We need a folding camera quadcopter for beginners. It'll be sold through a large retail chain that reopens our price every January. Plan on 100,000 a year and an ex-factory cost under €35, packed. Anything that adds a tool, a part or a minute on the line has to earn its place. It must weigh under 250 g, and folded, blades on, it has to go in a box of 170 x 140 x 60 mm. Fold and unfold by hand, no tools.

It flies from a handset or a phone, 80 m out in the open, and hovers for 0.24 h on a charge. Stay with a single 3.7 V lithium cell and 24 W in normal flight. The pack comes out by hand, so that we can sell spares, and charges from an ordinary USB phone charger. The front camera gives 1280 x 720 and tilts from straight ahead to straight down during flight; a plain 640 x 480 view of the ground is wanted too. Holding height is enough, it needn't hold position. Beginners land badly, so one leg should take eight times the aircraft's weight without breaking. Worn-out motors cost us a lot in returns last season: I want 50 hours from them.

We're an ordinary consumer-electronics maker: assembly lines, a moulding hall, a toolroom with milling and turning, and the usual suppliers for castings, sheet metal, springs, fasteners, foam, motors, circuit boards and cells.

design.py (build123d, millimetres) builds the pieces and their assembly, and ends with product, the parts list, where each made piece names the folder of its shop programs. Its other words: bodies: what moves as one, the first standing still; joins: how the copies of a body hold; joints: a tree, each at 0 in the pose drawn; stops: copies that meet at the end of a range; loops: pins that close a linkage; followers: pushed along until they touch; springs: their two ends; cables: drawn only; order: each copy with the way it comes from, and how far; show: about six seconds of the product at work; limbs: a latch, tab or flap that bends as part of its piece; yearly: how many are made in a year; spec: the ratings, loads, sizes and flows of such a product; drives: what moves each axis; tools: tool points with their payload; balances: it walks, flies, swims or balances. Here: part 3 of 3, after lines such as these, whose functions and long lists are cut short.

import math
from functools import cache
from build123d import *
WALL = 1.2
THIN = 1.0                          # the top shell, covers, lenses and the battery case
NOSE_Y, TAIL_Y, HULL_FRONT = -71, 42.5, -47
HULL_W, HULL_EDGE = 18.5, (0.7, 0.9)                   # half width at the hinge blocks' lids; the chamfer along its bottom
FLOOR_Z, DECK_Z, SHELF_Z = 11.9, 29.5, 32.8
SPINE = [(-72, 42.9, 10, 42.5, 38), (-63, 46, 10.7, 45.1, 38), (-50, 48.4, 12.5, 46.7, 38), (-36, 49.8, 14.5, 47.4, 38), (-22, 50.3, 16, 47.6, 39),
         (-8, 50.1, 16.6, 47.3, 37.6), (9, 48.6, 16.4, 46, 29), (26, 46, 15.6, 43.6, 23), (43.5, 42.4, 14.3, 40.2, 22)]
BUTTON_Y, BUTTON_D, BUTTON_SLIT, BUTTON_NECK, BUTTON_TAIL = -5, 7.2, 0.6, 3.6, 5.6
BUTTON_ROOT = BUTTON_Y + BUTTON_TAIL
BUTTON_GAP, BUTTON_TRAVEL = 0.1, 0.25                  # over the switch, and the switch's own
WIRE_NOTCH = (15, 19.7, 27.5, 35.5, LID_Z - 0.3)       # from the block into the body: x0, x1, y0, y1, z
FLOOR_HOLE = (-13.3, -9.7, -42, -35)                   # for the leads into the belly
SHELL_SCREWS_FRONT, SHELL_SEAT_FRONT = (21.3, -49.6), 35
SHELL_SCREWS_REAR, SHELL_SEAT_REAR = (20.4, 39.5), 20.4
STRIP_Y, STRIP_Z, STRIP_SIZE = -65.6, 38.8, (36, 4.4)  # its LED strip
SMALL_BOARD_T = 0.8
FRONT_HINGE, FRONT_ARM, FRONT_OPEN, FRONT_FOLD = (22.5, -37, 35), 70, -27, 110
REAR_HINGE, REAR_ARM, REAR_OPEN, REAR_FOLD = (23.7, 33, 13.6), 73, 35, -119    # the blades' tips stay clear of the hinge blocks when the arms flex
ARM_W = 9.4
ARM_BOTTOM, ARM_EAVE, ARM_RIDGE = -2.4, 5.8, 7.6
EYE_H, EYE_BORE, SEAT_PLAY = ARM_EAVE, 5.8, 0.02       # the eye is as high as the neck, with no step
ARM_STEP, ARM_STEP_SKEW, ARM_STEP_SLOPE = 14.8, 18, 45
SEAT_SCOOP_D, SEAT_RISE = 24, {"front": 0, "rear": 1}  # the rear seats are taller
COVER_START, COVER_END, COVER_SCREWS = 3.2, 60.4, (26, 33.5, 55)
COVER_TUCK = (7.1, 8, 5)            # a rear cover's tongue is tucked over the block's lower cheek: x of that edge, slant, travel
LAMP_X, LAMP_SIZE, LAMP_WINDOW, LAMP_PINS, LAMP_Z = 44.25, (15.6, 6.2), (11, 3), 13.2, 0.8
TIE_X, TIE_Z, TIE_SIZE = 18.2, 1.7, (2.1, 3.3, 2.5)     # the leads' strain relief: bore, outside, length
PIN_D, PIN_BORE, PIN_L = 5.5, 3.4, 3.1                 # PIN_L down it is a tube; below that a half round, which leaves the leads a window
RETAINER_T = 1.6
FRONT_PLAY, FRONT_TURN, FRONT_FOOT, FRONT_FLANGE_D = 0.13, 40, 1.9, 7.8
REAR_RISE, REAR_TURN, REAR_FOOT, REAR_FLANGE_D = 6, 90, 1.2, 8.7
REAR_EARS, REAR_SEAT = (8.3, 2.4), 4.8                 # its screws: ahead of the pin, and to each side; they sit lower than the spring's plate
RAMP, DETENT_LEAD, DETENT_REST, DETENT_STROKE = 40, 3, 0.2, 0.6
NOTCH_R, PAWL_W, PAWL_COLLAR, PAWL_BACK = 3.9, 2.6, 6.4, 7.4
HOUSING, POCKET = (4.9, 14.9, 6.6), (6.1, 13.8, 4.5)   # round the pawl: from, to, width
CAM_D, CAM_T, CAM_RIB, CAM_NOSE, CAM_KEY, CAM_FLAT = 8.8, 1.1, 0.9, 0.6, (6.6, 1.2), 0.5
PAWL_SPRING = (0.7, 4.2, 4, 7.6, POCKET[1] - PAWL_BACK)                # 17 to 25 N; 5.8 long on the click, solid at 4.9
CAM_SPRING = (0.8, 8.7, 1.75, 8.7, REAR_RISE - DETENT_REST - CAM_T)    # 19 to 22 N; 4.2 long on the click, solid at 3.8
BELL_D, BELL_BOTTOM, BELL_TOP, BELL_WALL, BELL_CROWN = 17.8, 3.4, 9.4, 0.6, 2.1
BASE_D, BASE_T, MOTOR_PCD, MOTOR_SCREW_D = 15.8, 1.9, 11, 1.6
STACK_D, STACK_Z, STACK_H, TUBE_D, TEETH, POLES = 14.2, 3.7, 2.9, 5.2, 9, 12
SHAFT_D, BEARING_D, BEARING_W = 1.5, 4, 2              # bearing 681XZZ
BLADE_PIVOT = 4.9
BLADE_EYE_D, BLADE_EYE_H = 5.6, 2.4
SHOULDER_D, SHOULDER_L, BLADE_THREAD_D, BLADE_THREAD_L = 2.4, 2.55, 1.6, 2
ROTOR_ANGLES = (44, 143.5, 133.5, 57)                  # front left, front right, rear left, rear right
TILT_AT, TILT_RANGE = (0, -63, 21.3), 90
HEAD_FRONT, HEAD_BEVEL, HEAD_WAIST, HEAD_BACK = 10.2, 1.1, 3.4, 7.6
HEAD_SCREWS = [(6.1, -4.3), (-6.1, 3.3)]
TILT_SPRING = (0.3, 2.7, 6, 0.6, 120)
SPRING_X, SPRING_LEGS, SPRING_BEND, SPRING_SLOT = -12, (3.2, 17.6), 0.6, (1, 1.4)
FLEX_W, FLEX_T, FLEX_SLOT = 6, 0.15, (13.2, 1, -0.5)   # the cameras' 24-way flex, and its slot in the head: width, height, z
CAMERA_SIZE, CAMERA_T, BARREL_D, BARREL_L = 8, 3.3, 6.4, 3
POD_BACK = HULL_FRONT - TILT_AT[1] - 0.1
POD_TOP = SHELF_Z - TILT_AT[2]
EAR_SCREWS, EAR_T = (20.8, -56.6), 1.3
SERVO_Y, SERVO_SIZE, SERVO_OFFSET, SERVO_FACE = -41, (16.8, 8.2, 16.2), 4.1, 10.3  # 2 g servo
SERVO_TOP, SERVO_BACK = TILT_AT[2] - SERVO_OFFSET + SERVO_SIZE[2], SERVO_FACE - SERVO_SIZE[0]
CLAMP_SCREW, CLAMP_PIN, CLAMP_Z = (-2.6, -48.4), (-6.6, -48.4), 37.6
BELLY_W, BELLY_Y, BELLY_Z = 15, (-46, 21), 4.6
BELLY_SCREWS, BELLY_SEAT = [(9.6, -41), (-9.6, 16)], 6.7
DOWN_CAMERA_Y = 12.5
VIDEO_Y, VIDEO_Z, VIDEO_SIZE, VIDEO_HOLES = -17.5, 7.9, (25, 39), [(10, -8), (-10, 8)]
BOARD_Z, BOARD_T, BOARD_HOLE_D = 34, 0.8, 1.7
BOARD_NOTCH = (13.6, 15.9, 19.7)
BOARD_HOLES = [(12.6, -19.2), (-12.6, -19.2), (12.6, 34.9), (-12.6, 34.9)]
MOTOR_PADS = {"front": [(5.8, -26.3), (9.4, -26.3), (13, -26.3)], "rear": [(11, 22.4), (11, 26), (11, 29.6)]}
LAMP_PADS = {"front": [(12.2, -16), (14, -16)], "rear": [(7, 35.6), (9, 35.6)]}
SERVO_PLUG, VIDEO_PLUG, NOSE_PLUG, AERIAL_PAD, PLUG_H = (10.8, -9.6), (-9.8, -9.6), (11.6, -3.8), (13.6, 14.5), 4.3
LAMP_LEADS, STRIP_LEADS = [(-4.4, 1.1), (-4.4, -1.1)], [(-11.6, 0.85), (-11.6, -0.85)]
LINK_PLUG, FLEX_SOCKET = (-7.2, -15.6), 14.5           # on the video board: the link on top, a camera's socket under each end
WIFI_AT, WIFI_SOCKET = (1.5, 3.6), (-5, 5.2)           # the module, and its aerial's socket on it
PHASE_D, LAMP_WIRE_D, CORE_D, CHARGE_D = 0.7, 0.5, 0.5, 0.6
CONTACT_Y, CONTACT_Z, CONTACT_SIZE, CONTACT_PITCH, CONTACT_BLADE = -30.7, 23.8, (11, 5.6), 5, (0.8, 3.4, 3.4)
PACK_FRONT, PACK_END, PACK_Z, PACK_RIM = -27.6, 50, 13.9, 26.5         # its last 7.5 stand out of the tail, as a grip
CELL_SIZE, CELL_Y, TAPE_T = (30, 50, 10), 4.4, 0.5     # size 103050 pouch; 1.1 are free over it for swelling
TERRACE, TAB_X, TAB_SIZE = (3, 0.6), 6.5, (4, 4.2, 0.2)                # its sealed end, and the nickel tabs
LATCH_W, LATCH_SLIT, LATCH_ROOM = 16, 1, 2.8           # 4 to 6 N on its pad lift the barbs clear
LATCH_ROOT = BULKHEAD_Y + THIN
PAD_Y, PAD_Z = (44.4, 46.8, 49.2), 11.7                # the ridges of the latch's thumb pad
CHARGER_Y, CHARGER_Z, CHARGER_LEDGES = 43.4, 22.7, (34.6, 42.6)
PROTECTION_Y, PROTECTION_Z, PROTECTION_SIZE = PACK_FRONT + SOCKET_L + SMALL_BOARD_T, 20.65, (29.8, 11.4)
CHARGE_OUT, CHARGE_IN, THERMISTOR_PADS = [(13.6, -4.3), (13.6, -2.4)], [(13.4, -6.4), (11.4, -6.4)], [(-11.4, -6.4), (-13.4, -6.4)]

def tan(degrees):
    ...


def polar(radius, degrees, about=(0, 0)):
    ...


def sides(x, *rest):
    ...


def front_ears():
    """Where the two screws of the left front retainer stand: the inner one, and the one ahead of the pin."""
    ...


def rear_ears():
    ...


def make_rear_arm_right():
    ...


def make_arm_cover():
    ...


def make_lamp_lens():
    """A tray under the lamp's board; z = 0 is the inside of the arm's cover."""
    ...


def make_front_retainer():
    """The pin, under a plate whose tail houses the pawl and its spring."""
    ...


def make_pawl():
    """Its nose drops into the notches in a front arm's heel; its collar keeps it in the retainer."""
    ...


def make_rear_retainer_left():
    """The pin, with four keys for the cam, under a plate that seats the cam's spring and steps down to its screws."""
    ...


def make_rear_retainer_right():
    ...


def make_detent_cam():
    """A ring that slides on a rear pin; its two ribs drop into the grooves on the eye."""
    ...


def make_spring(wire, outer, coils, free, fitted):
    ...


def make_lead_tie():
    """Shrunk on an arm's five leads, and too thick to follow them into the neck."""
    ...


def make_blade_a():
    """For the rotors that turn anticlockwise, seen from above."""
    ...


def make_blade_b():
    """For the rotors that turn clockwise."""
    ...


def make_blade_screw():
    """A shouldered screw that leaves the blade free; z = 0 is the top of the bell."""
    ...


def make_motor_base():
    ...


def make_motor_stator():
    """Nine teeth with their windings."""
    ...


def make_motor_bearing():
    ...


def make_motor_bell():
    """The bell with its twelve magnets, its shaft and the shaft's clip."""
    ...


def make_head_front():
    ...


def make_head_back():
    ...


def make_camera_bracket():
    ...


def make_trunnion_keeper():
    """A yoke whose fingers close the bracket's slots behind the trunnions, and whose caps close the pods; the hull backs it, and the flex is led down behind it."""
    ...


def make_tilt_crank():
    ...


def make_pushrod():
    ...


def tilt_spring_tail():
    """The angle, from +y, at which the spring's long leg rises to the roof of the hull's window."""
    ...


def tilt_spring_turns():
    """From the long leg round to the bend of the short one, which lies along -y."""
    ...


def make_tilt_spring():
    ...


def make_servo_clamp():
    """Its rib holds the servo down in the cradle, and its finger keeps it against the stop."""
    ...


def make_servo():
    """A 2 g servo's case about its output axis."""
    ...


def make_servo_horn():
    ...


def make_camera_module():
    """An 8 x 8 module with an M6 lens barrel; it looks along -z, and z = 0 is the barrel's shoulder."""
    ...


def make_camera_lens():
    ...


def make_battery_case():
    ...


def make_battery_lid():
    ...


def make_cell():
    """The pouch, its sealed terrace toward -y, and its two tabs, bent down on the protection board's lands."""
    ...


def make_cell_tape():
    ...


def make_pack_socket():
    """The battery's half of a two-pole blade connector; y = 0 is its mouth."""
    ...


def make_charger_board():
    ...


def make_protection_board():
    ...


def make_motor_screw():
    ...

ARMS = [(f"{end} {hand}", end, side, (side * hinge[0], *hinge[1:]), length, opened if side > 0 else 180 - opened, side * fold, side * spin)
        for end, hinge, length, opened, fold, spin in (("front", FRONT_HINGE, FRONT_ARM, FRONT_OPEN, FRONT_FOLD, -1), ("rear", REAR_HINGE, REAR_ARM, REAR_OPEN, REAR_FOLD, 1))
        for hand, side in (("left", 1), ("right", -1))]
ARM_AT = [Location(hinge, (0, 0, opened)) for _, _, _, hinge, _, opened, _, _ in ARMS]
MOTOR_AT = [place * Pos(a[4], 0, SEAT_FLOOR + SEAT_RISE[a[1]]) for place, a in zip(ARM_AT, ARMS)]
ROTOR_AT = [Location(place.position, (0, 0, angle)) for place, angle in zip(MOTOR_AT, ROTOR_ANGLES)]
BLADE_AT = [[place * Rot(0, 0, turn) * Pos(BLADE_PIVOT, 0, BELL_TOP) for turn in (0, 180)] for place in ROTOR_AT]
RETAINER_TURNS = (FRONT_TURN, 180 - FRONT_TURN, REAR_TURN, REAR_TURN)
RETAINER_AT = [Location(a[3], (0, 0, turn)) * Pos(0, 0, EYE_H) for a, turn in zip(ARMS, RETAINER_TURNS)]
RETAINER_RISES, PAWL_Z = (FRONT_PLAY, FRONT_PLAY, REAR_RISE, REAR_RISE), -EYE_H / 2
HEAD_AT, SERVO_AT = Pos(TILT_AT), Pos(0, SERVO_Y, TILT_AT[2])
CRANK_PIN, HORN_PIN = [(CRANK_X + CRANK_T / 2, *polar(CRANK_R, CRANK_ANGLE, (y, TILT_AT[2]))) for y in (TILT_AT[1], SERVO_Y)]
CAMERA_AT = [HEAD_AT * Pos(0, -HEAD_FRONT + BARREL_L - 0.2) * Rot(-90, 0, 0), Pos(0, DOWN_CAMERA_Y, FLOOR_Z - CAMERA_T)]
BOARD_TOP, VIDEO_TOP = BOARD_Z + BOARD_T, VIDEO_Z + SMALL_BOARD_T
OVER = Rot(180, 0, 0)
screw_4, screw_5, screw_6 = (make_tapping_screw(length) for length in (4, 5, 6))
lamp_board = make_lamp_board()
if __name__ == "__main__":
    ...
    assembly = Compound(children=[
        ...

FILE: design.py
        ARM_AT[3] * make_rear_arm_right(),  # Rear right arm-1
        *[place * make_arm_cover() for place in ARM_AT],  # Arm cover
        *[place * Pos(LAMP_X, 0, ARM_BOTTOM + THIN) * make_lamp_lens() for place in ARM_AT],  # Lamp lens
        *[place * Pos(LAMP_X, 0, LAMP_Z + SMALL_BOARD_T) * OVER * lamp_board for place in ARM_AT],  # Lamp board
        *[place * make_front_retainer() for place in RETAINER_AT[:2]],  # Front retainer
        *[place * make_pawl() for place in RETAINER_AT[:2]],  # Pawl
        *[place * Pos(-POCKET[1], 0, PAWL_Z) * Rot(0, 90, 0) * make_spring(*PAWL_SPRING) for place in RETAINER_AT[:2]],  # Pawl spring
        RETAINER_AT[2] * make_rear_retainer_left(),  # Rear left retainer-1
        RETAINER_AT[3] * make_rear_retainer_right(),  # Rear right retainer-1
        *[place * Pos(0, 0, DETENT_REST) * make_detent_cam() for place in RETAINER_AT[2:]],  # Detent cam
        *[place * Pos(0, 0, DETENT_REST + CAM_T) * make_spring(*CAM_SPRING) for place in RETAINER_AT[2:]],  # Cam spring
        *[place * Pos(TIE_X, 0, TIE_Z) * Rot(0, 90, 0) * make_lead_tie() for place in ARM_AT],  # Lead tie
        *[place * make_motor_base() for place in MOTOR_AT],  # Motor base
        *[place * make_motor_stator() for place in MOTOR_AT],  # Motor stator
        *[place * Pos(0, 0, z) * make_motor_bearing() for place in MOTOR_AT for z in (0, STACK_Z + STACK_H - BEARING_W)],  # Motor bearing
        *[place * make_motor_bell() for place in ROTOR_AT],  # Motor bell
        *[place * make_blade_a() for k in (1, 2) for place in BLADE_AT[k]],  # Blade A
        *[place * make_blade_b() for k in (0, 3) for place in BLADE_AT[k]],  # Blade B
        *[place * make_blade_screw() for places in BLADE_AT for place in places],  # Blade screw
        HEAD_AT * make_camera_bracket(),  # Camera bracket-1
        HEAD_AT * make_trunnion_keeper(),  # Trunnion keeper-1
        HEAD_AT * make_head_front(),  # Head front-1
        HEAD_AT * make_head_back(),  # Head back-1
        HEAD_AT * make_tilt_crank(),  # Tilt crank-1
        Pos(0, *CRANK_PIN[1:]) * make_pushrod(),  # Pushrod-1
        HEAD_AT * make_tilt_spring(),  # Tilt spring-1
        Location() * make_servo_clamp(),  # Servo clamp-1
        SERVO_AT * make_servo(),  # Tilt servo-1
        SERVO_AT * make_servo_horn(),  # Servo horn-1
        CAMERA_AT[0] * make_camera_module(),  # Front camera-1
        CAMERA_AT[0] * make_camera_lens(),  # Front lens-1
        CAMERA_AT[1] * make_camera_module(),  # Down camera-1
        CAMERA_AT[1] * make_camera_lens(),  # Down lens-1
        Location() * make_battery_case(),  # Battery case-1
        Location() * make_battery_lid(),  # Battery lid-1
        Pos(0, CELL_Y + TERRACE[0] / 2, PACK_Z + THIN) * make_cell_tape(),  # Cell tape-1
        Pos(0, CELL_Y, PACK_Z + THIN + TAPE_T) * make_cell(),  # Cell-1
        Pos(0, PROTECTION_Y, PROTECTION_Z) * Rot(90, 0, 0) * make_protection_board(),  # Protection board-1
        Pos(0, CHARGER_Y, CHARGER_Z) * make_charger_board(),  # Charger board-1
        Pos(0, PACK_FRONT, CONTACT_Z) * make_pack_socket(),  # Pack socket-1
        *[place * Rot(0, 0, turn) * Pos(MOTOR_PCD / 2, 0, -WALL) * OVER * make_motor_screw() for place in MOTOR_AT for turn in (0, 120, 240)],  # Motor screw
        *[place * Pos(x, 0, ARM_BOTTOM + 1.2) * OVER * screw_5 for place in ARM_AT for x in COVER_SCREWS],  # Cover screw
        *[Pos(side * x, y, hinge[2] + EYE_H + rise + RETAINER_T) * screw_5 for hinge, rise, ears in ((FRONT_HINGE, FRONT_PLAY, front_ears()), (REAR_HINGE, REAR_SEAT, rear_ears())) for side in (1, -1) for x, y in ears],  # Retainer screw
        *[Pos(*at, BOARD_TOP) * screw_5 for at in BOARD_HOLES],  # Board screw
        *[Pos(x, VIDEO_Y + y, VIDEO_Z) * OVER * screw_4 for x, y in VIDEO_HOLES],  # Video screw
        *[Pos(*at, BELLY_SEAT - THIN) * OVER * screw_5 for at in BELLY_SCREWS],  # Belly screw
        Pos(*CLAMP_SCREW, CLAMP_Z + WALL) * screw_5,  # Clamp screw-1
        *[Pos(*at, SHELF_Z - EAR_T - 0.05) * OVER * screw_5 for at in sides(*EAR_SCREWS)],  # Bracket screw
        *[HEAD_AT * Pos(x, WALL, z) * Rot(-90, 0, 0) * screw_6 for x, z in HEAD_SCREWS],  # Head screw
        *[Pos(*at, z) * OVER * screw_6 for spot, z in ((SHELL_SCREWS_FRONT, SHELL_SEAT_FRONT), (SHELL_SCREWS_REAR, SHELL_SEAT_REAR)) for at in sides(*spot)],  # Shell screw
    ])


# ======== The product

def world(place, x=0, y=0, z=0):
    return [round(v, 3) for v in (place * Pos(x, y, z)).position]


def copies(piece, first, count):
    return [f"{piece}-{k}" for k in range(first, first + count)]


def made(folder, material, finish, **more):
    return {"folder": folder, "material": material, "finish": finish, **more}


def tapped(d, pitch, spots, z0, z1):
    return [{"male": False, "d": d, "pitch": pitch, "from": [*at, z0], "to": [*at, z1]} for at in spots]


def put(names, way=None, travel=30):
    return {"put": [names] if isinstance(names, str) else names, **({"from": way, "travel": travel} if way else {})}


X, Y, Z, BELOW, AHEAD = [1, 0, 0], [0, 1, 0], [0, 0, 1], [0, 0, -1], [0, -1, 0]
BLACK = "#262626 plastic"
MOTOR = "brushless outrunner motor 1503, 4000 rpm/V, 0.33 ohm, 3.7 V 7 A"
SERVO = "2 g geared servo, 3.7 V 0.2 A"
SWITCH = "tactile switch 6 x 6 x 5, 2.6 N, 12 V 50 mA"
CAMERAS = ("camera module 8 x 8 with JPEG encoder, 1280 x 720, 24-way DVP flex, 2.8 V 0.4 W", "camera module 8 x 8, 640 x 480, 24-way DVP flex, 2.8 V 0.2 W")
BLADES = [copies("Blade B", 1, 2), copies("Blade A", 1, 2), copies("Blade A", 3, 2), copies("Blade B", 3, 2)]
RETAINERS = [*copies("Front retainer", 1, 2), "Rear left retainer-1", "Rear right retainer-1"]
# What slides, its spring, the spring's two ends about the pin, and the way it is pushed back
DETENTS = [(f"Pawl-{k + 1}", f"Pawl spring-{k + 1}", (-POCKET[1], 0, PAWL_Z), (-PAWL_BACK, 0, PAWL_Z), [*polar(-1, RETAINER_TURNS[k]), 0]) for k in (0, 1)]
DETENTS += [(f"Detent cam-{n}", f"Cam spring-{n}", (0, 0, REAR_RISE), (0, 0, DETENT_REST + CAM_T), Z) for n in (1, 2)]
BLADE_SWING = (-134, 134)           # of a blade A, until it meets the other blade
LATCH_LIFT, BUTTON_SINK = 7, 2.75                      # degrees by which the two springy limbs bend
STOW_TURN, STOW_SWING = -58, 77    # the rotor's angle from the arm's line, and each blade's swing, that stow the blades for folding


def stowed(k):
    """What moves before an arm folds: its blades, and for a front arm the rear arm, which goes under it."""
    name, end, side, hinge, length, opened, fold, spin = ARMS[k]
    way = math.copysign(1, fold)
    first = {**stowed(k + 2), f"{ARMS[k + 2][0]} fold": ARMS[k + 2][6]} if end == "front" else {}
    return {**first, f"{name} rotor": spin * ((opened + way * STOW_TURN - ROTOR_ANGLES[k] + 180) % 360 - 180),
            f"{name} blade 1": -way * STOW_SWING, f"{name} blade 2": way * STOW_SWING}


pieces = {
    "Lower shell": made("lower_shell", "ABS", BLACK),
    "Top shell": made("top_shell", "ABS", BLACK),
    "Belly cover": made("belly_cover", "ABS", BLACK),
    "Light bar": made("light_bar", "PC", "#45e6f5 plastic"),
    "Front left arm": made("front_arm_left", "ABS", BLACK),
    "Front right arm": made("front_arm_right", "ABS", BLACK),
    "Rear left arm": made("rear_arm_left", "ABS", BLACK),
    "Rear right arm": made("rear_arm_right", "ABS", BLACK),
    "Arm cover": made("arm_cover", "ABS", BLACK),
    "Lamp lens": made("lamp_lens", "PC", "#e8dcdc plastic"),
    "Front retainer": made("front_retainer", "PA6-GF30", BLACK),
    "Rear left retainer": made("rear_retainer_left", "PA6-GF30", BLACK),
    "Rear right retainer": made("rear_retainer_right", "PA6-GF30", BLACK),
    "Pawl": made("pawl", "acetal (POM)", "white plastic"),
    "Detent cam": made("detent_cam", "acetal (POM)", "white plastic"),
    "Pawl spring": made("pawl_spring", "spring steel", "steel"),
    "Cam spring": made("cam_spring", "spring steel", "steel"),
    "Blade A": made("blade_a", "PA6-GF30", "#2c2c2c plastic"),
    "Blade B": made("blade_b", "PA6-GF30", "#2c2c2c plastic"),
    "Blade screw": made("blade_screw", "cold-heading steel C10C", "nickel",
                        threads=[{"male": True, "d": BLADE_THREAD_D, "pitch": 0.35, "from": [0, 0, 0], "to": [0, 0, -BLADE_THREAD_L]}]),
    "Camera bracket": made("camera_bracket", "ABS", BLACK),
    "Trunnion keeper": made("trunnion_keeper", "acetal (POM)", BLACK),
    "Head front": made("head_front", "ABS", BLACK),
    "Head back": made("head_back", "ABS", BLACK),
    "Tilt crank": made("tilt_crank", "ABS", BLACK),
    "Pushrod": made("pushrod", "stainless steel 304", "stainless steel"),
    "Tilt spring": made("tilt_spring", "spring steel", "steel"),
    "Servo clamp": made("servo_clamp", "ABS", BLACK),
    "Battery case": made("battery_case", "ABS", BLACK),
    "Battery lid": made("battery_lid", "ABS", BLACK),
    "Barometer ring": made("barometer_ring", "foam", "dark grey foam"),
    "Barometer foam": made("barometer_foam", "foam", "dark grey foam"),
    "Flight board": made("flight_board", "FR4", "blue plastic"),
    "Video board": made("video_board", "FR4", "green plastic"),
    "Nose strip": made("nose_strip", "FR4", "white plastic"),
    "Lamp board": made("lamp_board", "FR4", "white plastic"),
    "Protection board": made("protection_board", "FR4", "green plastic"),
    "Charger board": made("charger_board", "FR4", "green plastic"),
    "Motor base": {"bought": MOTOR, "material": "aluminium 6061-T6", "finish": "black paint", "grams": 1.1,
                   "threads": tapped(MOTOR_SCREW_D, 0.35, [polar(MOTOR_PCD / 2, a) for a in (0, 120, 240)], 0, BASE_T)},
    "Motor stator": {"bought": MOTOR, "material": "copper", "finish": "copper", "grams": 2.7},
    "Motor bearing": {"bought": MOTOR, "material": "bearing steel 100Cr6", "finish": "steel", "grams": 0.1},
    "Motor bell": {"bought": MOTOR, "material": "aluminium 6061-T6", "finish": "aluminium", "grams": 3,
                   "threads": tapped(BLADE_THREAD_D, 0.35, sides(BLADE_PIVOT, 0), BELL_TOP, BELL_TOP - BELL_CROWN)},
    "Tilt servo": {"bought": SERVO, "material": "ABS", "finish": "#2a3f8f plastic", "grams": 2},
    "Servo horn": {"bought": SERVO, "material": "acetal (POM)", "finish": "white plastic", "grams": 0.1},
    "Front camera": {"bought": CAMERAS[0], "material": "PC", "finish": "steel", "grams": 0.6},
    "Front lens": {"bought": CAMERAS[0], "material": "glass", "finish": "#101c1c plastic", "grams": 0.1},
    "Down camera": {"bought": CAMERAS[1], "material": "PC", "finish": "steel", "grams": 0.6},
    "Down lens": {"bought": CAMERAS[1], "material": "glass", "finish": "#101c1c plastic", "grams": 0.1},
    "Power switch": {"bought": SWITCH, "material": "PA6", "finish": "steel", "grams": 0.2},
    "Switch plunger": {"bought": SWITCH, "material": "PA6", "finish": "black plastic", "grams": 0.05},
    "Barometer": {"bought": "barometer chip BMP280, 3 V", "material": "stainless steel 304", "finish": "steel", "grams": 0.02},
    "Contact block": {"bought": "two-pole blade battery connector, 20 A, plug", "material": "PA6", "finish": "black plastic", "grams": 1.2},
    "Pack socket": {"bought": "two-pole blade battery connector, 20 A, socket", "material": "PA6", "finish": "black plastic", "grams": 0.7},
    "Cell": {"bought": "lithium-polymer pouch cell 103050, 3.7 V 1600 mAh 15C, with nickel tabs and thermistor", "material": "aluminium 1050-H14", "finish": "aluminium", "grams": 29},
    "Cell tape": {"bought": "double-sided foam tape 0.5 mm", "material": "foam", "finish": "white plastic", "grams": 0.1},
    "Lead tie": {"bought": "glue-lined heat-shrink sleeve", "material": "HDPE", "finish": "black plastic", "grams": 0.02},
    # Motor and blade screws carry a locking patch on their threads
    "Motor screw": {"bought": "ISO7045 M1.6x3"},
    "Video screw": {"bought": "TAPPING 1.4x4"},
    **{f"{use} screw": {"bought": "TAPPING 1.4x5"} for use in ("Cover", "Retainer", "Board", "Belly", "Bracket", "Clamp")},
    **{f"{use} screw": {"bought": "TAPPING 1.4x6"} for use in ("Head", "Shell")},
}

bodies = {
    "frame": ["Lower shell-1"],
    "head": ["Head front-1", "Head back-1", "Tilt crank-1", "Front camera-1", "Front lens-1", *copies("Head screw", 1, 2)],
    "horn": ["Servo horn-1"],
    "pushrod": ["Pushrod-1"],
    "plunger": ["Switch plunger-1"],
    "battery": ["Battery case-1", "Battery lid-1", "Cell tape-1", "Cell-1", "Protection board-1", "Charger board-1", "Pack socket-1"],
}
joints = [
    {"name": "tilt servo", "type": "hinge", "on": "frame", "moves": "horn", "at": world(SERVO_AT, SERVO_FACE), "axis": X, "range": [0, TILT_RANGE]},
    {"name": "pushrod", "type": "hinge", "on": "horn", "moves": "pushrod", "at": HORN_PIN, "axis": X},
    {"name": "camera tilt", "type": "hinge", "on": "frame", "moves": "head", "at": TILT_AT, "axis": X},
    {"name": "power switch", "type": "slide", "on": "frame", "moves": "plunger", "at": [0, BUTTON_Y, BOARD_TOP + 2], "axis": BELOW, "range": [0, BUTTON_TRAVEL]},
    {"name": "battery", "type": "slide", "on": "frame", "moves": "battery", "at": [0, 0, CONTACT_Z], "axis": Y, "range": [0, TAIL_Y - PACK_FRONT + 2],
     "comes_out": True, "after": {"battery latch": LATCH_LIFT}},
]
limbs = [
    {"name": "power button", "of": "Top shell-1", "box": [[-BUTTON_D / 2 - 0.1, BUTTON_Y - BUTTON_D / 2 - 0.1, BOARD_TOP], [BUTTON_D / 2 + 0.1, BUTTON_ROOT - 0.1, 52]],
     "at": [0, BUTTON_ROOT - 0.1, SPINE[5][1] - THIN], "axis": X, "range": [0, BUTTON_SINK]},
    {"name": "battery latch", "of": "Battery case-1", "box": [[-LATCH_W / 2 - 0.3, LATCH_ROOT, PAD_Z - 1], [LATCH_W / 2 + 0.3, PACK_END + 1, PACK_Z + THIN + 0.3]],
     "at": [0, LATCH_ROOT, PACK_Z + THIN / 2], "axis": X, "range": [0, LATCH_LIFT]},
]
followers = [{"joint": "power switch", "between": ["Switch plunger-1", "power button"], "toward": -1}]
stops = [{"joint": "battery", "at": 0, "between": ["Battery case-1", "Lower shell-1"]}]
# The servo gives 20 mN m, and the parallelogram passes it on 1:1
drives = [{"joint": "tilt servo", "by": ["Tilt servo-1", "Servo horn-1"], "rated": 0.01, "peak": 0.02, "speed": 300}]
joins = [
    ["Contact block-1", "Flight board-1", "solder"], ["Power switch-1", "Flight board-1", "solder"], ["Barometer-1", "Flight board-1", "solder"],
    ["Barometer ring-1", "Flight board-1", "glue"], ["Barometer foam-1", "Barometer ring-1", "glue"],
    ["Front camera-1", "Head front-1", "glue"], ["Down camera-1", "Lower shell-1", "glue"],
    ["Tilt crank-1", "Head front-1", "glue"], ["Cell tape-1", "Battery case-1", "glue"], ["Cell-1", "Cell tape-1", "glue"],
    ["Pack socket-1", "Battery case-1", "glue"], ["Pack socket-1", "Protection board-1", "solder"], ["Cell-1", "Protection board-1", "solder"],
    ["Battery lid-1", "Battery case-1", "weld"],
]
springs = [{"copy": "Tilt spring-1", "from": ["frame", world(HEAD_AT, SPRING_X, *polar(SPRING_LEGS[1], tilt_spring_tail(), polar(TILT_SPRING[1], 90 + tilt_spring_tail())))],
            "to": ["head", world(HEAD_AT, SPRING_X - TILT_SPRING[3] * tilt_spring_turns(), SPRING_LEGS[0] - TILT_SPRING[1])]}]
arm_groups, fit_arms, close_arms, fit_blades = [], [], [], []
for k, (name, end, side, hinge, length, opened, fold, spin) in enumerate(ARMS):
    n, limb, rotor = k + 1, f"{name.capitalize()} arm-1", f"{name} rotor"
    motor = [f"Motor base-{n}", f"Motor stator-{n}", *copies("Motor bearing", 2 * k + 1, 2)]
    motor_screws, cover_screws, blade_screws = copies("Motor screw", 3 * k + 1, 3), copies("Cover screw", 3 * k + 1, 3), copies("Blade screw", 2 * k + 1, 2)
    bodies[f"{name} arm"] = [limb, f"Arm cover-{n}", f"Lamp lens-{n}", f"Lamp board-{n}", f"Lead tie-{n}", *motor, *motor_screws, *cover_screws]
    bodies[rotor] = [f"Motor bell-{n}", *blade_screws]
    joints.append({"name": f"{name} fold", "type": "hinge", "on": "frame", "moves": f"{name} arm", "at": world(ARM_AT[k], z=EYE_H - 1), "axis": Z,
                   "range": sorted((0, fold)), "holds_by": [DETENTS[k][0], limb], "after": stowed(k)})
    stops += [{"joint": f"{name} fold", "at": at, "between": [limb, "Lower shell-1"]} for at in (0, fold)]
    joints.append({"name": rotor, "type": "hinge", "on": f"{name} arm", "moves": rotor, "at": world(MOTOR_AT[k], z=STACK_Z), "axis": [0, 0, spin]})
    # 2.4 mN m an ampere: 2.9 A for good, 7.1 A at its peak; 14,800 rpm unloaded. Hovering takes 4.4 mN m
    drives.append({"joint": rotor, "by": [f"Motor stator-{n}", f"Motor bell-{n}"], "rated": 0.007, "peak": 0.017, "speed": 88800})
    # The blades swing freely, and spinning pulls them straight
    for j, blade in enumerate(BLADES[k]):
        bodies[f"{name} blade {j + 1}"] = [blade]
        joints.append({"name": f"{name} blade {j + 1}", "type": "hinge", "on": rotor, "moves": f"{name} blade {j + 1}", "at": world(BLADE_AT[k][j], z=BLADE_EYE_H / 2),
                       "axis": Z, "range": sorted(spin * a for a in BLADE_SWING), "holds_by": "load"})
    detent, (slider, spring, seat, face, way) = f"{name} detent", DETENTS[k]
    bodies[detent] = [slider]
    joints.append({"name": detent, "type": "slide", "on": "frame", "moves": detent, "at": world(RETAINER_AT[k], *face), "axis": way, "range": [0, DETENT_STROKE]})
    followers.append({"joint": detent, "between": [slider, limb], "toward": -1})
    springs.append({"copy": spring, "from": ["frame", world(RETAINER_AT[k], *seat)], "to": [detent, world(RETAINER_AT[k], *face)]})
    if end == "front":
        arm_groups.append({"group": f"{name} hinge", "steps": [put(RETAINERS[k]), put(slider, BELOW), put(spring, BELOW)]})
    hinge_steps = [put(f"@{name} hinge", Z)] if end == "front" else [put(slider, Z), put(spring, Z), put(RETAINERS[k], Z)]
    arm_steps = [put(limb), put(motor + [f"Motor bell-{n}"], Z), put(motor_screws, BELOW, 40)]
    lay_in = [put(f"Lamp board-{n}", BELOW), put(f"Lamp lens-{n}", BELOW), put(f"Lead tie-{n}", BELOW)]
    if end == "front":
        arm_steps += [*lay_in, put(f"Arm cover-{n}", BELOW), put(cover_screws, BELOW)]
    else:
        # A rear arm slides between its cheeks with its channel open and its leads hanging out of it; they are then fed up through eye, cam, spring and pin
        edge, slant, travel = COVER_TUCK
        tuck = {"turn": {"at": world(ARM_AT[k], edge), "axis": [*polar(1, opened + 90), 0], "angle": slant}, "path": [[*polar(travel, opened), -travel * tan(slant)], [0, 0, -30]]}
        close_arms += [*lay_in, {**put(f"Arm cover-{n}"), **tuck}, put(cover_screws, BELOW)]
    arm_groups.append({"group": f"{name} arm", "steps": arm_steps})
    fit_arms += [put(f"@{name} arm", Z if end == "front" else [*polar(1, opened), 0], 50), *hinge_steps, put(copies("Retainer screw", 2 * k + 1, 2), Z)]
    fit_blades += [put(BLADES[k], Z), put(blade_screws, Z)]

order = [
    *arm_groups,
    {"group": "head", "steps": [put("Head front-1"), put(["Front camera-1", "Front lens-1"], Y), put("Head back-1", Y), put(copies("Head screw", 1, 2), Y),
                                put("Tilt crank-1", X), put("Tilt spring-1", [-1, 0, 0]), put("Trunnion keeper-1", Y)]},
    {"group": "servo", "steps": [put(["Tilt servo-1", "Servo horn-1"]), put("Pushrod-1", X)]},
    {"group": "board", "steps": [put("Flight board-1"), put("Barometer-1", Z), put(["Power switch-1", "Switch plunger-1"], Z), put("Contact block-1", BELOW),
                                 put("Barometer ring-1", Z), put("Barometer foam-1", Z)]},
    {"group": "cell", "steps": [put("Protection board-1"), put("Pack socket-1", AHEAD), put("Cell-1", Y)]},
    {"group": "pack", "steps": [put("Battery case-1"), put("Cell tape-1", Z), put("@cell", Z), put("Charger board-1", Z), put("Battery lid-1", Z)]},
    put("Lower shell-1"),
    # The servo goes in with its pushrod hooked on; the head is hooked on the rod's other end in the open, and the bracket slides over both
    {"put": ["@servo"], "path": [[-4.4, 0, 0], [0, 0, 40]]}, put("Servo clamp-1", Z), put("Clamp screw-1", Z),
    {"put": ["@head"], "path": [[-2.4, 0, 0], [0, -40, 0]]}, put("Camera bracket-1", AHEAD, 50), put(copies("Bracket screw", 1, 2), BELOW),
    *fit_arms, *close_arms,
    # Both flexes are plugged under the video board while the belly is open; its cover carries no lead
    put("Video board-1", BELOW), put(copies("Video screw", 1, 2), BELOW), put(["Down camera-1", "Down lens-1"], BELOW),
    put("Belly cover-1", BELOW), put(copies("Belly screw", 1, 2), BELOW),
    put("@board", Z, 40), put(copies("Board screw", 1, 4), Z),
    put("Nose strip-1", Z), put("Light bar-1", Z), put("Top shell-1", Z, 50), put(copies("Shell screw", 1, 4), BELOW, 40),
    put("@pack", Y, 80),
    *fit_blades,
]


def cable(d, colour, *through):
    return {"d": d, "finish": f"{colour} plastic", "through": [[body, [round(v, 2) for v in at], [round(v, 3) for v in way]] for body, at, way in through]}


def ribbon(colours, *through):
    """Cores that lie side by side along x."""
    return [cable(CORE_D, colour, *[(body, (x + CORE_D * (k - (len(colours) - 1) / 2), y, z), way) for body, (x, y, z), way in through]) for k, colour in enumerate(colours)]


def arm_wire(k, d, colour, start, lane, pad):
    """From start, along the arm's channel, up through the hollow pin and over to its pad on the flight board."""
    name, end, side, hinge, length, opened, fold, spin = ARMS[k]
    inward, top = (*polar(-1, opened), 0), hinge[2] + EYE_H + RETAINER_RISES[k] + RETAINER_T
    y, z, (eye_y, eye_z), clock, (dx, dy) = lane
    tied = polar(0.6, clock, (0, TIE_Z))
    points = start + [(COVER_SCREWS[1], y, z), (COVER_SCREWS[0], y, z), (TIE_X + TIE_SIZE[2], *tied), (TIE_X, *tied)]
    points += [(x, math.copysign(1, fold) * eye_y, eye_z) for x in (ARM_STEP, ARM_W / 2, PIN_BORE / 2)]
    through = [(f"{name} arm", world(ARM_AT[k], *p), inward) for p in points]
    x, y = hinge[0] + side * dx, hinge[1] + dy
    through += [(f"{name} arm", world(ARM_AT[k], dx - 0.4, dy, EYE_H - PIN_L + 0.8), Z), ("frame", (x, y, top - 0.9), Z)]
    if end == "front":
        through += [("frame", (x - side * 3.2, y + 0.6, top + 2.5), (-side, 0.4, 0)), ("frame", (side * pad[0], pad[1], BOARD_TOP + 2.5), BELOW),
                    ("frame", (side * pad[0], pad[1], BOARD_TOP), BELOW)]
    else:
        # Forward along the deck, up through the board's notch and over: long enough to lie folded out while the board goes in
        y, (notch_x, notch_y), spread = hinge[1] + 1.4 * dy + dx, (BOARD_NOTCH[0] + 1, sum(BOARD_NOTCH[1:]) / 2), (0.8 * dx, 1.1 * dy)
        through += [("frame", (side * (HULL_W + 2.2), y, top - 0.4), (-side, 0, 0.1)), ("frame", (side * (HULL_W - 1.2), y - 1.2, DECK_Z - 0.9), (-0.6 * side, -0.4, 0.7)),
                    ("frame", (side * (notch_x + 1 + dy), WIRE_NOTCH[2] - 2, DECK_Z + 1.5 + dx), AHEAD),
                    ("frame", (side * (notch_x + spread[0]), notch_y + spread[1], BOARD_Z + BOARD_T / 2), Z),
                    ("frame", (side * (pad[0] + 1 + dy), (notch_y + pad[1]) / 2, BOARD_TOP + 5 + dx), (-0.3 * side, 1, 0)),
                    ("frame", (side * pad[0], pad[1], BOARD_TOP), BELOW)]
    return cable(d, colour, *through)


# Rails
#   VBAT, 3.7 V (3.0 to 4.2): from the cell's tabs through the protection board, on which the socket is soldered, and the blade connector.
#     5.7 A (21 W) to hover, 86% of the cell in 0.24 h; at full throttle 13 A at 3.7 V and 15.6 A on a fresh pack, counting 40 milliohms
#     in the pack and 110 in each bridge and its leads. The processor reads the whole current on a shunt and holds it to 18 A;
#     the protection opens at 26 A at the least (120 mV over two warm switches).
#   VSW, 0.2 A: VBAT behind a switch on the power latch, which a 2 s press of the button sets; the servo and the battery's divider.
#   +3V0, 0.1 A: a regulator on the same latch; processor, gyro, barometer, radio, current amplifier, and the video board's enable.
#   +3V0A, 30 mA: a regulator; the four motor controllers. Switched off, they are shut down and the aircraft draws 71 uA.
#   VBOOST, 3.66 V or more, 0.6 A: a step-up converter on the video board, enabled with +3V3, which makes up for the pack's sag.
#   +3V3, 0.6 A: a 2 A step-down converter on VBOOST; Wi-Fi module, and the cameras' +2V8 and +1V5.
#   VBUS, 5 V 0.5 A: the pack's USB socket, for its charger only.
# Loads
#   Each motor, 2 A to hover, 3.7 A at full throttle, 7.1 A at its peak; it starts on a ramp of 1 s at 2.9 A at most, which straightens the blades.
#     Its own controller and three half bridges on the flight board; three 28 AWG leads through arm and pin, soldered from above. No encoder or brake.
#   Each arm lamp, 10 mA, and the nose strip, 40 mA: VBAT and one switching transistor; two 32 AWG leads each, the strip's with a plug.
#   Tilt servo, 0.2 A: VSW and a processor pin; three-core lead and plug. Video board, 0.9 A on an empty pack: five-core lead, a plug at each end.
#   Cameras: a 24-way flex each, into a socket under the video board; the phone shows one camera at a time. Only height is held.
#   Stop: the handset's emergency stop takes the throttle signal from all four controllers; the power button drops the latch, with the same effect.
cables = []

for k, (name, end, side, hinge, length, *_) in enumerate(ARMS):
    for j, colour in enumerate(("red", "black", "blue")):
        start = [(length - 6.4, 1 + 0.75 * j, 2.4 + SEAT_RISE[end]), (COVER_SCREWS[2], 2.1 + 0.8 * (j == 2), 2.1 + 0.8 * (j > 0))]
        cables.append(arm_wire(k, PHASE_D, colour, start, (2.1 + 0.8 * (j == 2), 2.1 + 0.8 * (j > 0), (0.75 * j - 0.2, 1.45), 72 * j - 60, (0.5, 0.75 * (j - 1))), MOTOR_PADS[end][j]))
    for j, colour in enumerate(("red", "white")):
        x, y = LAMP_LEADS[j]
        start = [(LAMP_X + x, -y, LAMP_Z + SMALL_BOARD_T + LAMP_WIRE_D / 2 + 0.05)]
        cables.append(arm_wire(k, LAMP_WIRE_D, colour, start, (-2.3, 2 + 0.6 * j, (0.2 + 0.6 * j, 2.1), 228 - 72 * j, (-0.5, 0.7 * j - 0.35)), LAMP_PADS[end][j]))
plug_z, belly_z, hole = BOARD_TOP + PLUG_H, VIDEO_TOP + 1.5, (sum(FLOOR_HOLE[:2]) / 2, FLOOR_HOLE[2])
flex_z, flex_reach = VIDEO_Z - 1, FLEX_SOCKET + 4.4
wifi_x, wifi_y = WIFI_AT[0] + WIFI_SOCKET[0], VIDEO_Y + WIFI_AT[1] + WIFI_SOCKET[1]
cables += [
    *[cable(LAMP_WIRE_D, colour, ("frame", (x, STRIP_Y, STRIP_Z + z), Y), ("frame", (-4 + z, -52, 41.6), (0.6, 1, 0.1)), ("frame", (6 + z, -36, 42), (0.2, 1, 0)),
            ("frame", (NOSE_PLUG[0] + z / 2, -9, 43), Y), ("frame", (NOSE_PLUG[0] + z / 2, NOSE_PLUG[1], plug_z), BELOW))
      for (x, z), colour in zip(STRIP_LEADS, ("red", "white"))],
    *ribbon(("brown", "red", "orange"), ("frame", (4.5, SERVO_Y, SERVO_TOP), Z), ("frame", (4.6, -34, 40), Y), ("frame", (9, -16, 43.2), Y),
            ("frame", (*SERVO_PLUG, plug_z), BELOW)),
    *ribbon(("red", "black", "yellow", "white", "green"), ("frame", (*VIDEO_PLUG, plug_z), Z), ("frame", (-7, -16, 43.4), AHEAD), ("frame", (-5, -27, 41.5), AHEAD),
            ("frame", (-9.6, -35.9, 35), BELOW), ("frame", (-10.2, hole[1] + 6, 28), BELOW), ("frame", (hole[0], hole[1] + 4.5, FLOOR_Z), BELOW),
            ("frame", (LINK_PLUG[0] - 0.6, VIDEO_Y + LINK_PLUG[1] - 2.6, belly_z), Y)),
    # The front camera's flex stands in a loop behind the head, which the tilt takes up
    cable(FLEX_T, "black", ("head", world(HEAD_AT, 0, -HEAD_FRONT + BARREL_L + CAMERA_T - 0.2, -3), Y), ("head", world(HEAD_AT, 0, HEAD_BACK, FLEX_SLOT[2]), Y),
          ("frame", world(HEAD_AT, 0, POD_BACK - 2.6, POD_TOP - 2.4), Y), ("frame", world(HEAD_AT, 0, POD_BACK, 4.4), BELOW), ("frame", world(HEAD_AT, 0, POD_BACK, -4.4), BELOW),
          ("frame", (0, HULL_FRONT - 0.1, FLOOR_Z + 0.8), BELOW), ("frame", (0, BELLY_Y[0] + 0.5, FLOOR_Z - 0.5), Y), ("frame", (0, VIDEO_Y - flex_reach, flex_z), Y)),
    cable(FLEX_T, "black", ("frame", (0, DOWN_CAMERA_Y - CAMERA_SIZE / 2, FLOOR_Z - 0.4), AHEAD), ("frame", (0, DOWN_CAMERA_Y - CAMERA_SIZE / 2 - 3.4, FLOOR_Z - 2.6), (0, 0.2, -1)),
          ("frame", (0, VIDEO_Y + flex_reach, flex_z), AHEAD)),
    # Two aerials, whose last 31 mm are bare and end free: the radio's is soldered, the Wi-Fi module's plugs into its U.FL socket
    cable(LAMP_WIRE_D, "white", ("frame", (*AERIAL_PAD, BOARD_TOP), Z), ("frame", (9, 20, 42), (-1, 1, 0)), ("frame", (-12, 30, 40.5), (-1, 0.2, 0))),
    cable(LAMP_WIRE_D, "grey", ("frame", (wifi_x, wifi_y, VIDEO_TOP + 2.6), X), ("frame", (7, wifi_y + 2, VIDEO_TOP + 2.7), (1, 0.4, 0)),
          ("frame", (11.5, 0, belly_z), Y), ("frame", (11.5, 18, belly_z), Y)),
]
# In the pack: two 30 AWG charging leads lie in the corner under the cell's rounded edge; the thermistor's two go from its end to the charger
cell_end, corner_x, corner_z = CELL_Y + CELL_SIZE[1] / 2, CELL_SIZE[0] / 2 - 0.3, PACK_Z + THIN + CHARGE_D / 2 + 0.05
for (x, z), (in_x, in_y), dz, colour in zip(CHARGE_OUT, CHARGE_IN, (0, CHARGE_D + 0.02), ("red", "black")):
    cables.append(cable(CHARGE_D, colour, ("battery", (x, PROTECTION_Y, PROTECTION_Z + z), Y), ("battery", (corner_x, PROTECTION_Y + 4.5, corner_z + dz), Y),
                        ("battery", (corner_x + 0.1, cell_end, corner_z + dz), Y), ("battery", (corner_x + 0.1, LATCH_ROOT + 0.6, corner_z + dz), Y),
                        ("battery", (in_x, CHARGER_Y + in_y, CHARGER_Z), Z)))
for (x, y), z in zip(THERMISTOR_PADS, (18.6, 19.4)):
    cables.append(cable(LAMP_WIRE_D, "yellow", ("battery", (-corner_x - 0.1, cell_end, z), Y), ("battery", (-corner_x - 0.1, LATCH_ROOT + 0.6, z), Y),
                        ("battery", (x, CHARGER_Y + y, CHARGER_Z), Z)))

ROTORS = [f"{a[0]} rotor" for a in ARMS]
STOWED = {**stowed(0), **stowed(1)}
SWINGS = {joint: angle for joint, angle in STOWED.items() if "blade" in joint}
product = {
    "name": "Folding camera quadcopter",
    "yearly": 100000,
    "pieces": pieces,
    "bodies": bodies,
    "joins": joins,
    "joints": joints,
    "stops": stops,
    "loops": [{"between": ["pushrod", "head"], "at": CRANK_PIN, "axis": X}],
    "limbs": limbs,
    "springs": springs,
    "followers": followers,
    "drives": drives,
    "tools": [{"on": "Front camera-1", "at": world(HEAD_AT, y=-HEAD_FRONT), "payload_kg": 0}],
    "balances": True,
    "cables": cables,
    "order": order,
    "show": [
        {"move": {"power button": BUTTON_SINK}, "seconds": 0.2},
        {"move": {"power button": 0}, "light": True, "seconds": 0.2},
        {"move": {**{rotor: 1440 for rotor in ROTORS}, "tilt servo": TILT_RANGE}, "seconds": 1.5, "steady": True},
        {"move": {**{rotor: 2880 + STOWED[rotor] for rotor in ROTORS}, "tilt servo": 0}, "seconds": 1.5, "steady": True},
        {"move": SWINGS, "seconds": 0.4},
        *[{"move": {f"{a[0]} fold": share * a[6] for a in ARMS if a[1] == end}, "seconds": 0.5} for end, share in (("rear", 1), ("front", 1), ("front", 0), ("rear", 0))],
        {"move": dict.fromkeys(SWINGS, 0), "seconds": 0.4},
    ],
    "spec": {"grams": 138, "volts": 3.7, "watts": 24, "run_hours": 0.24},
}
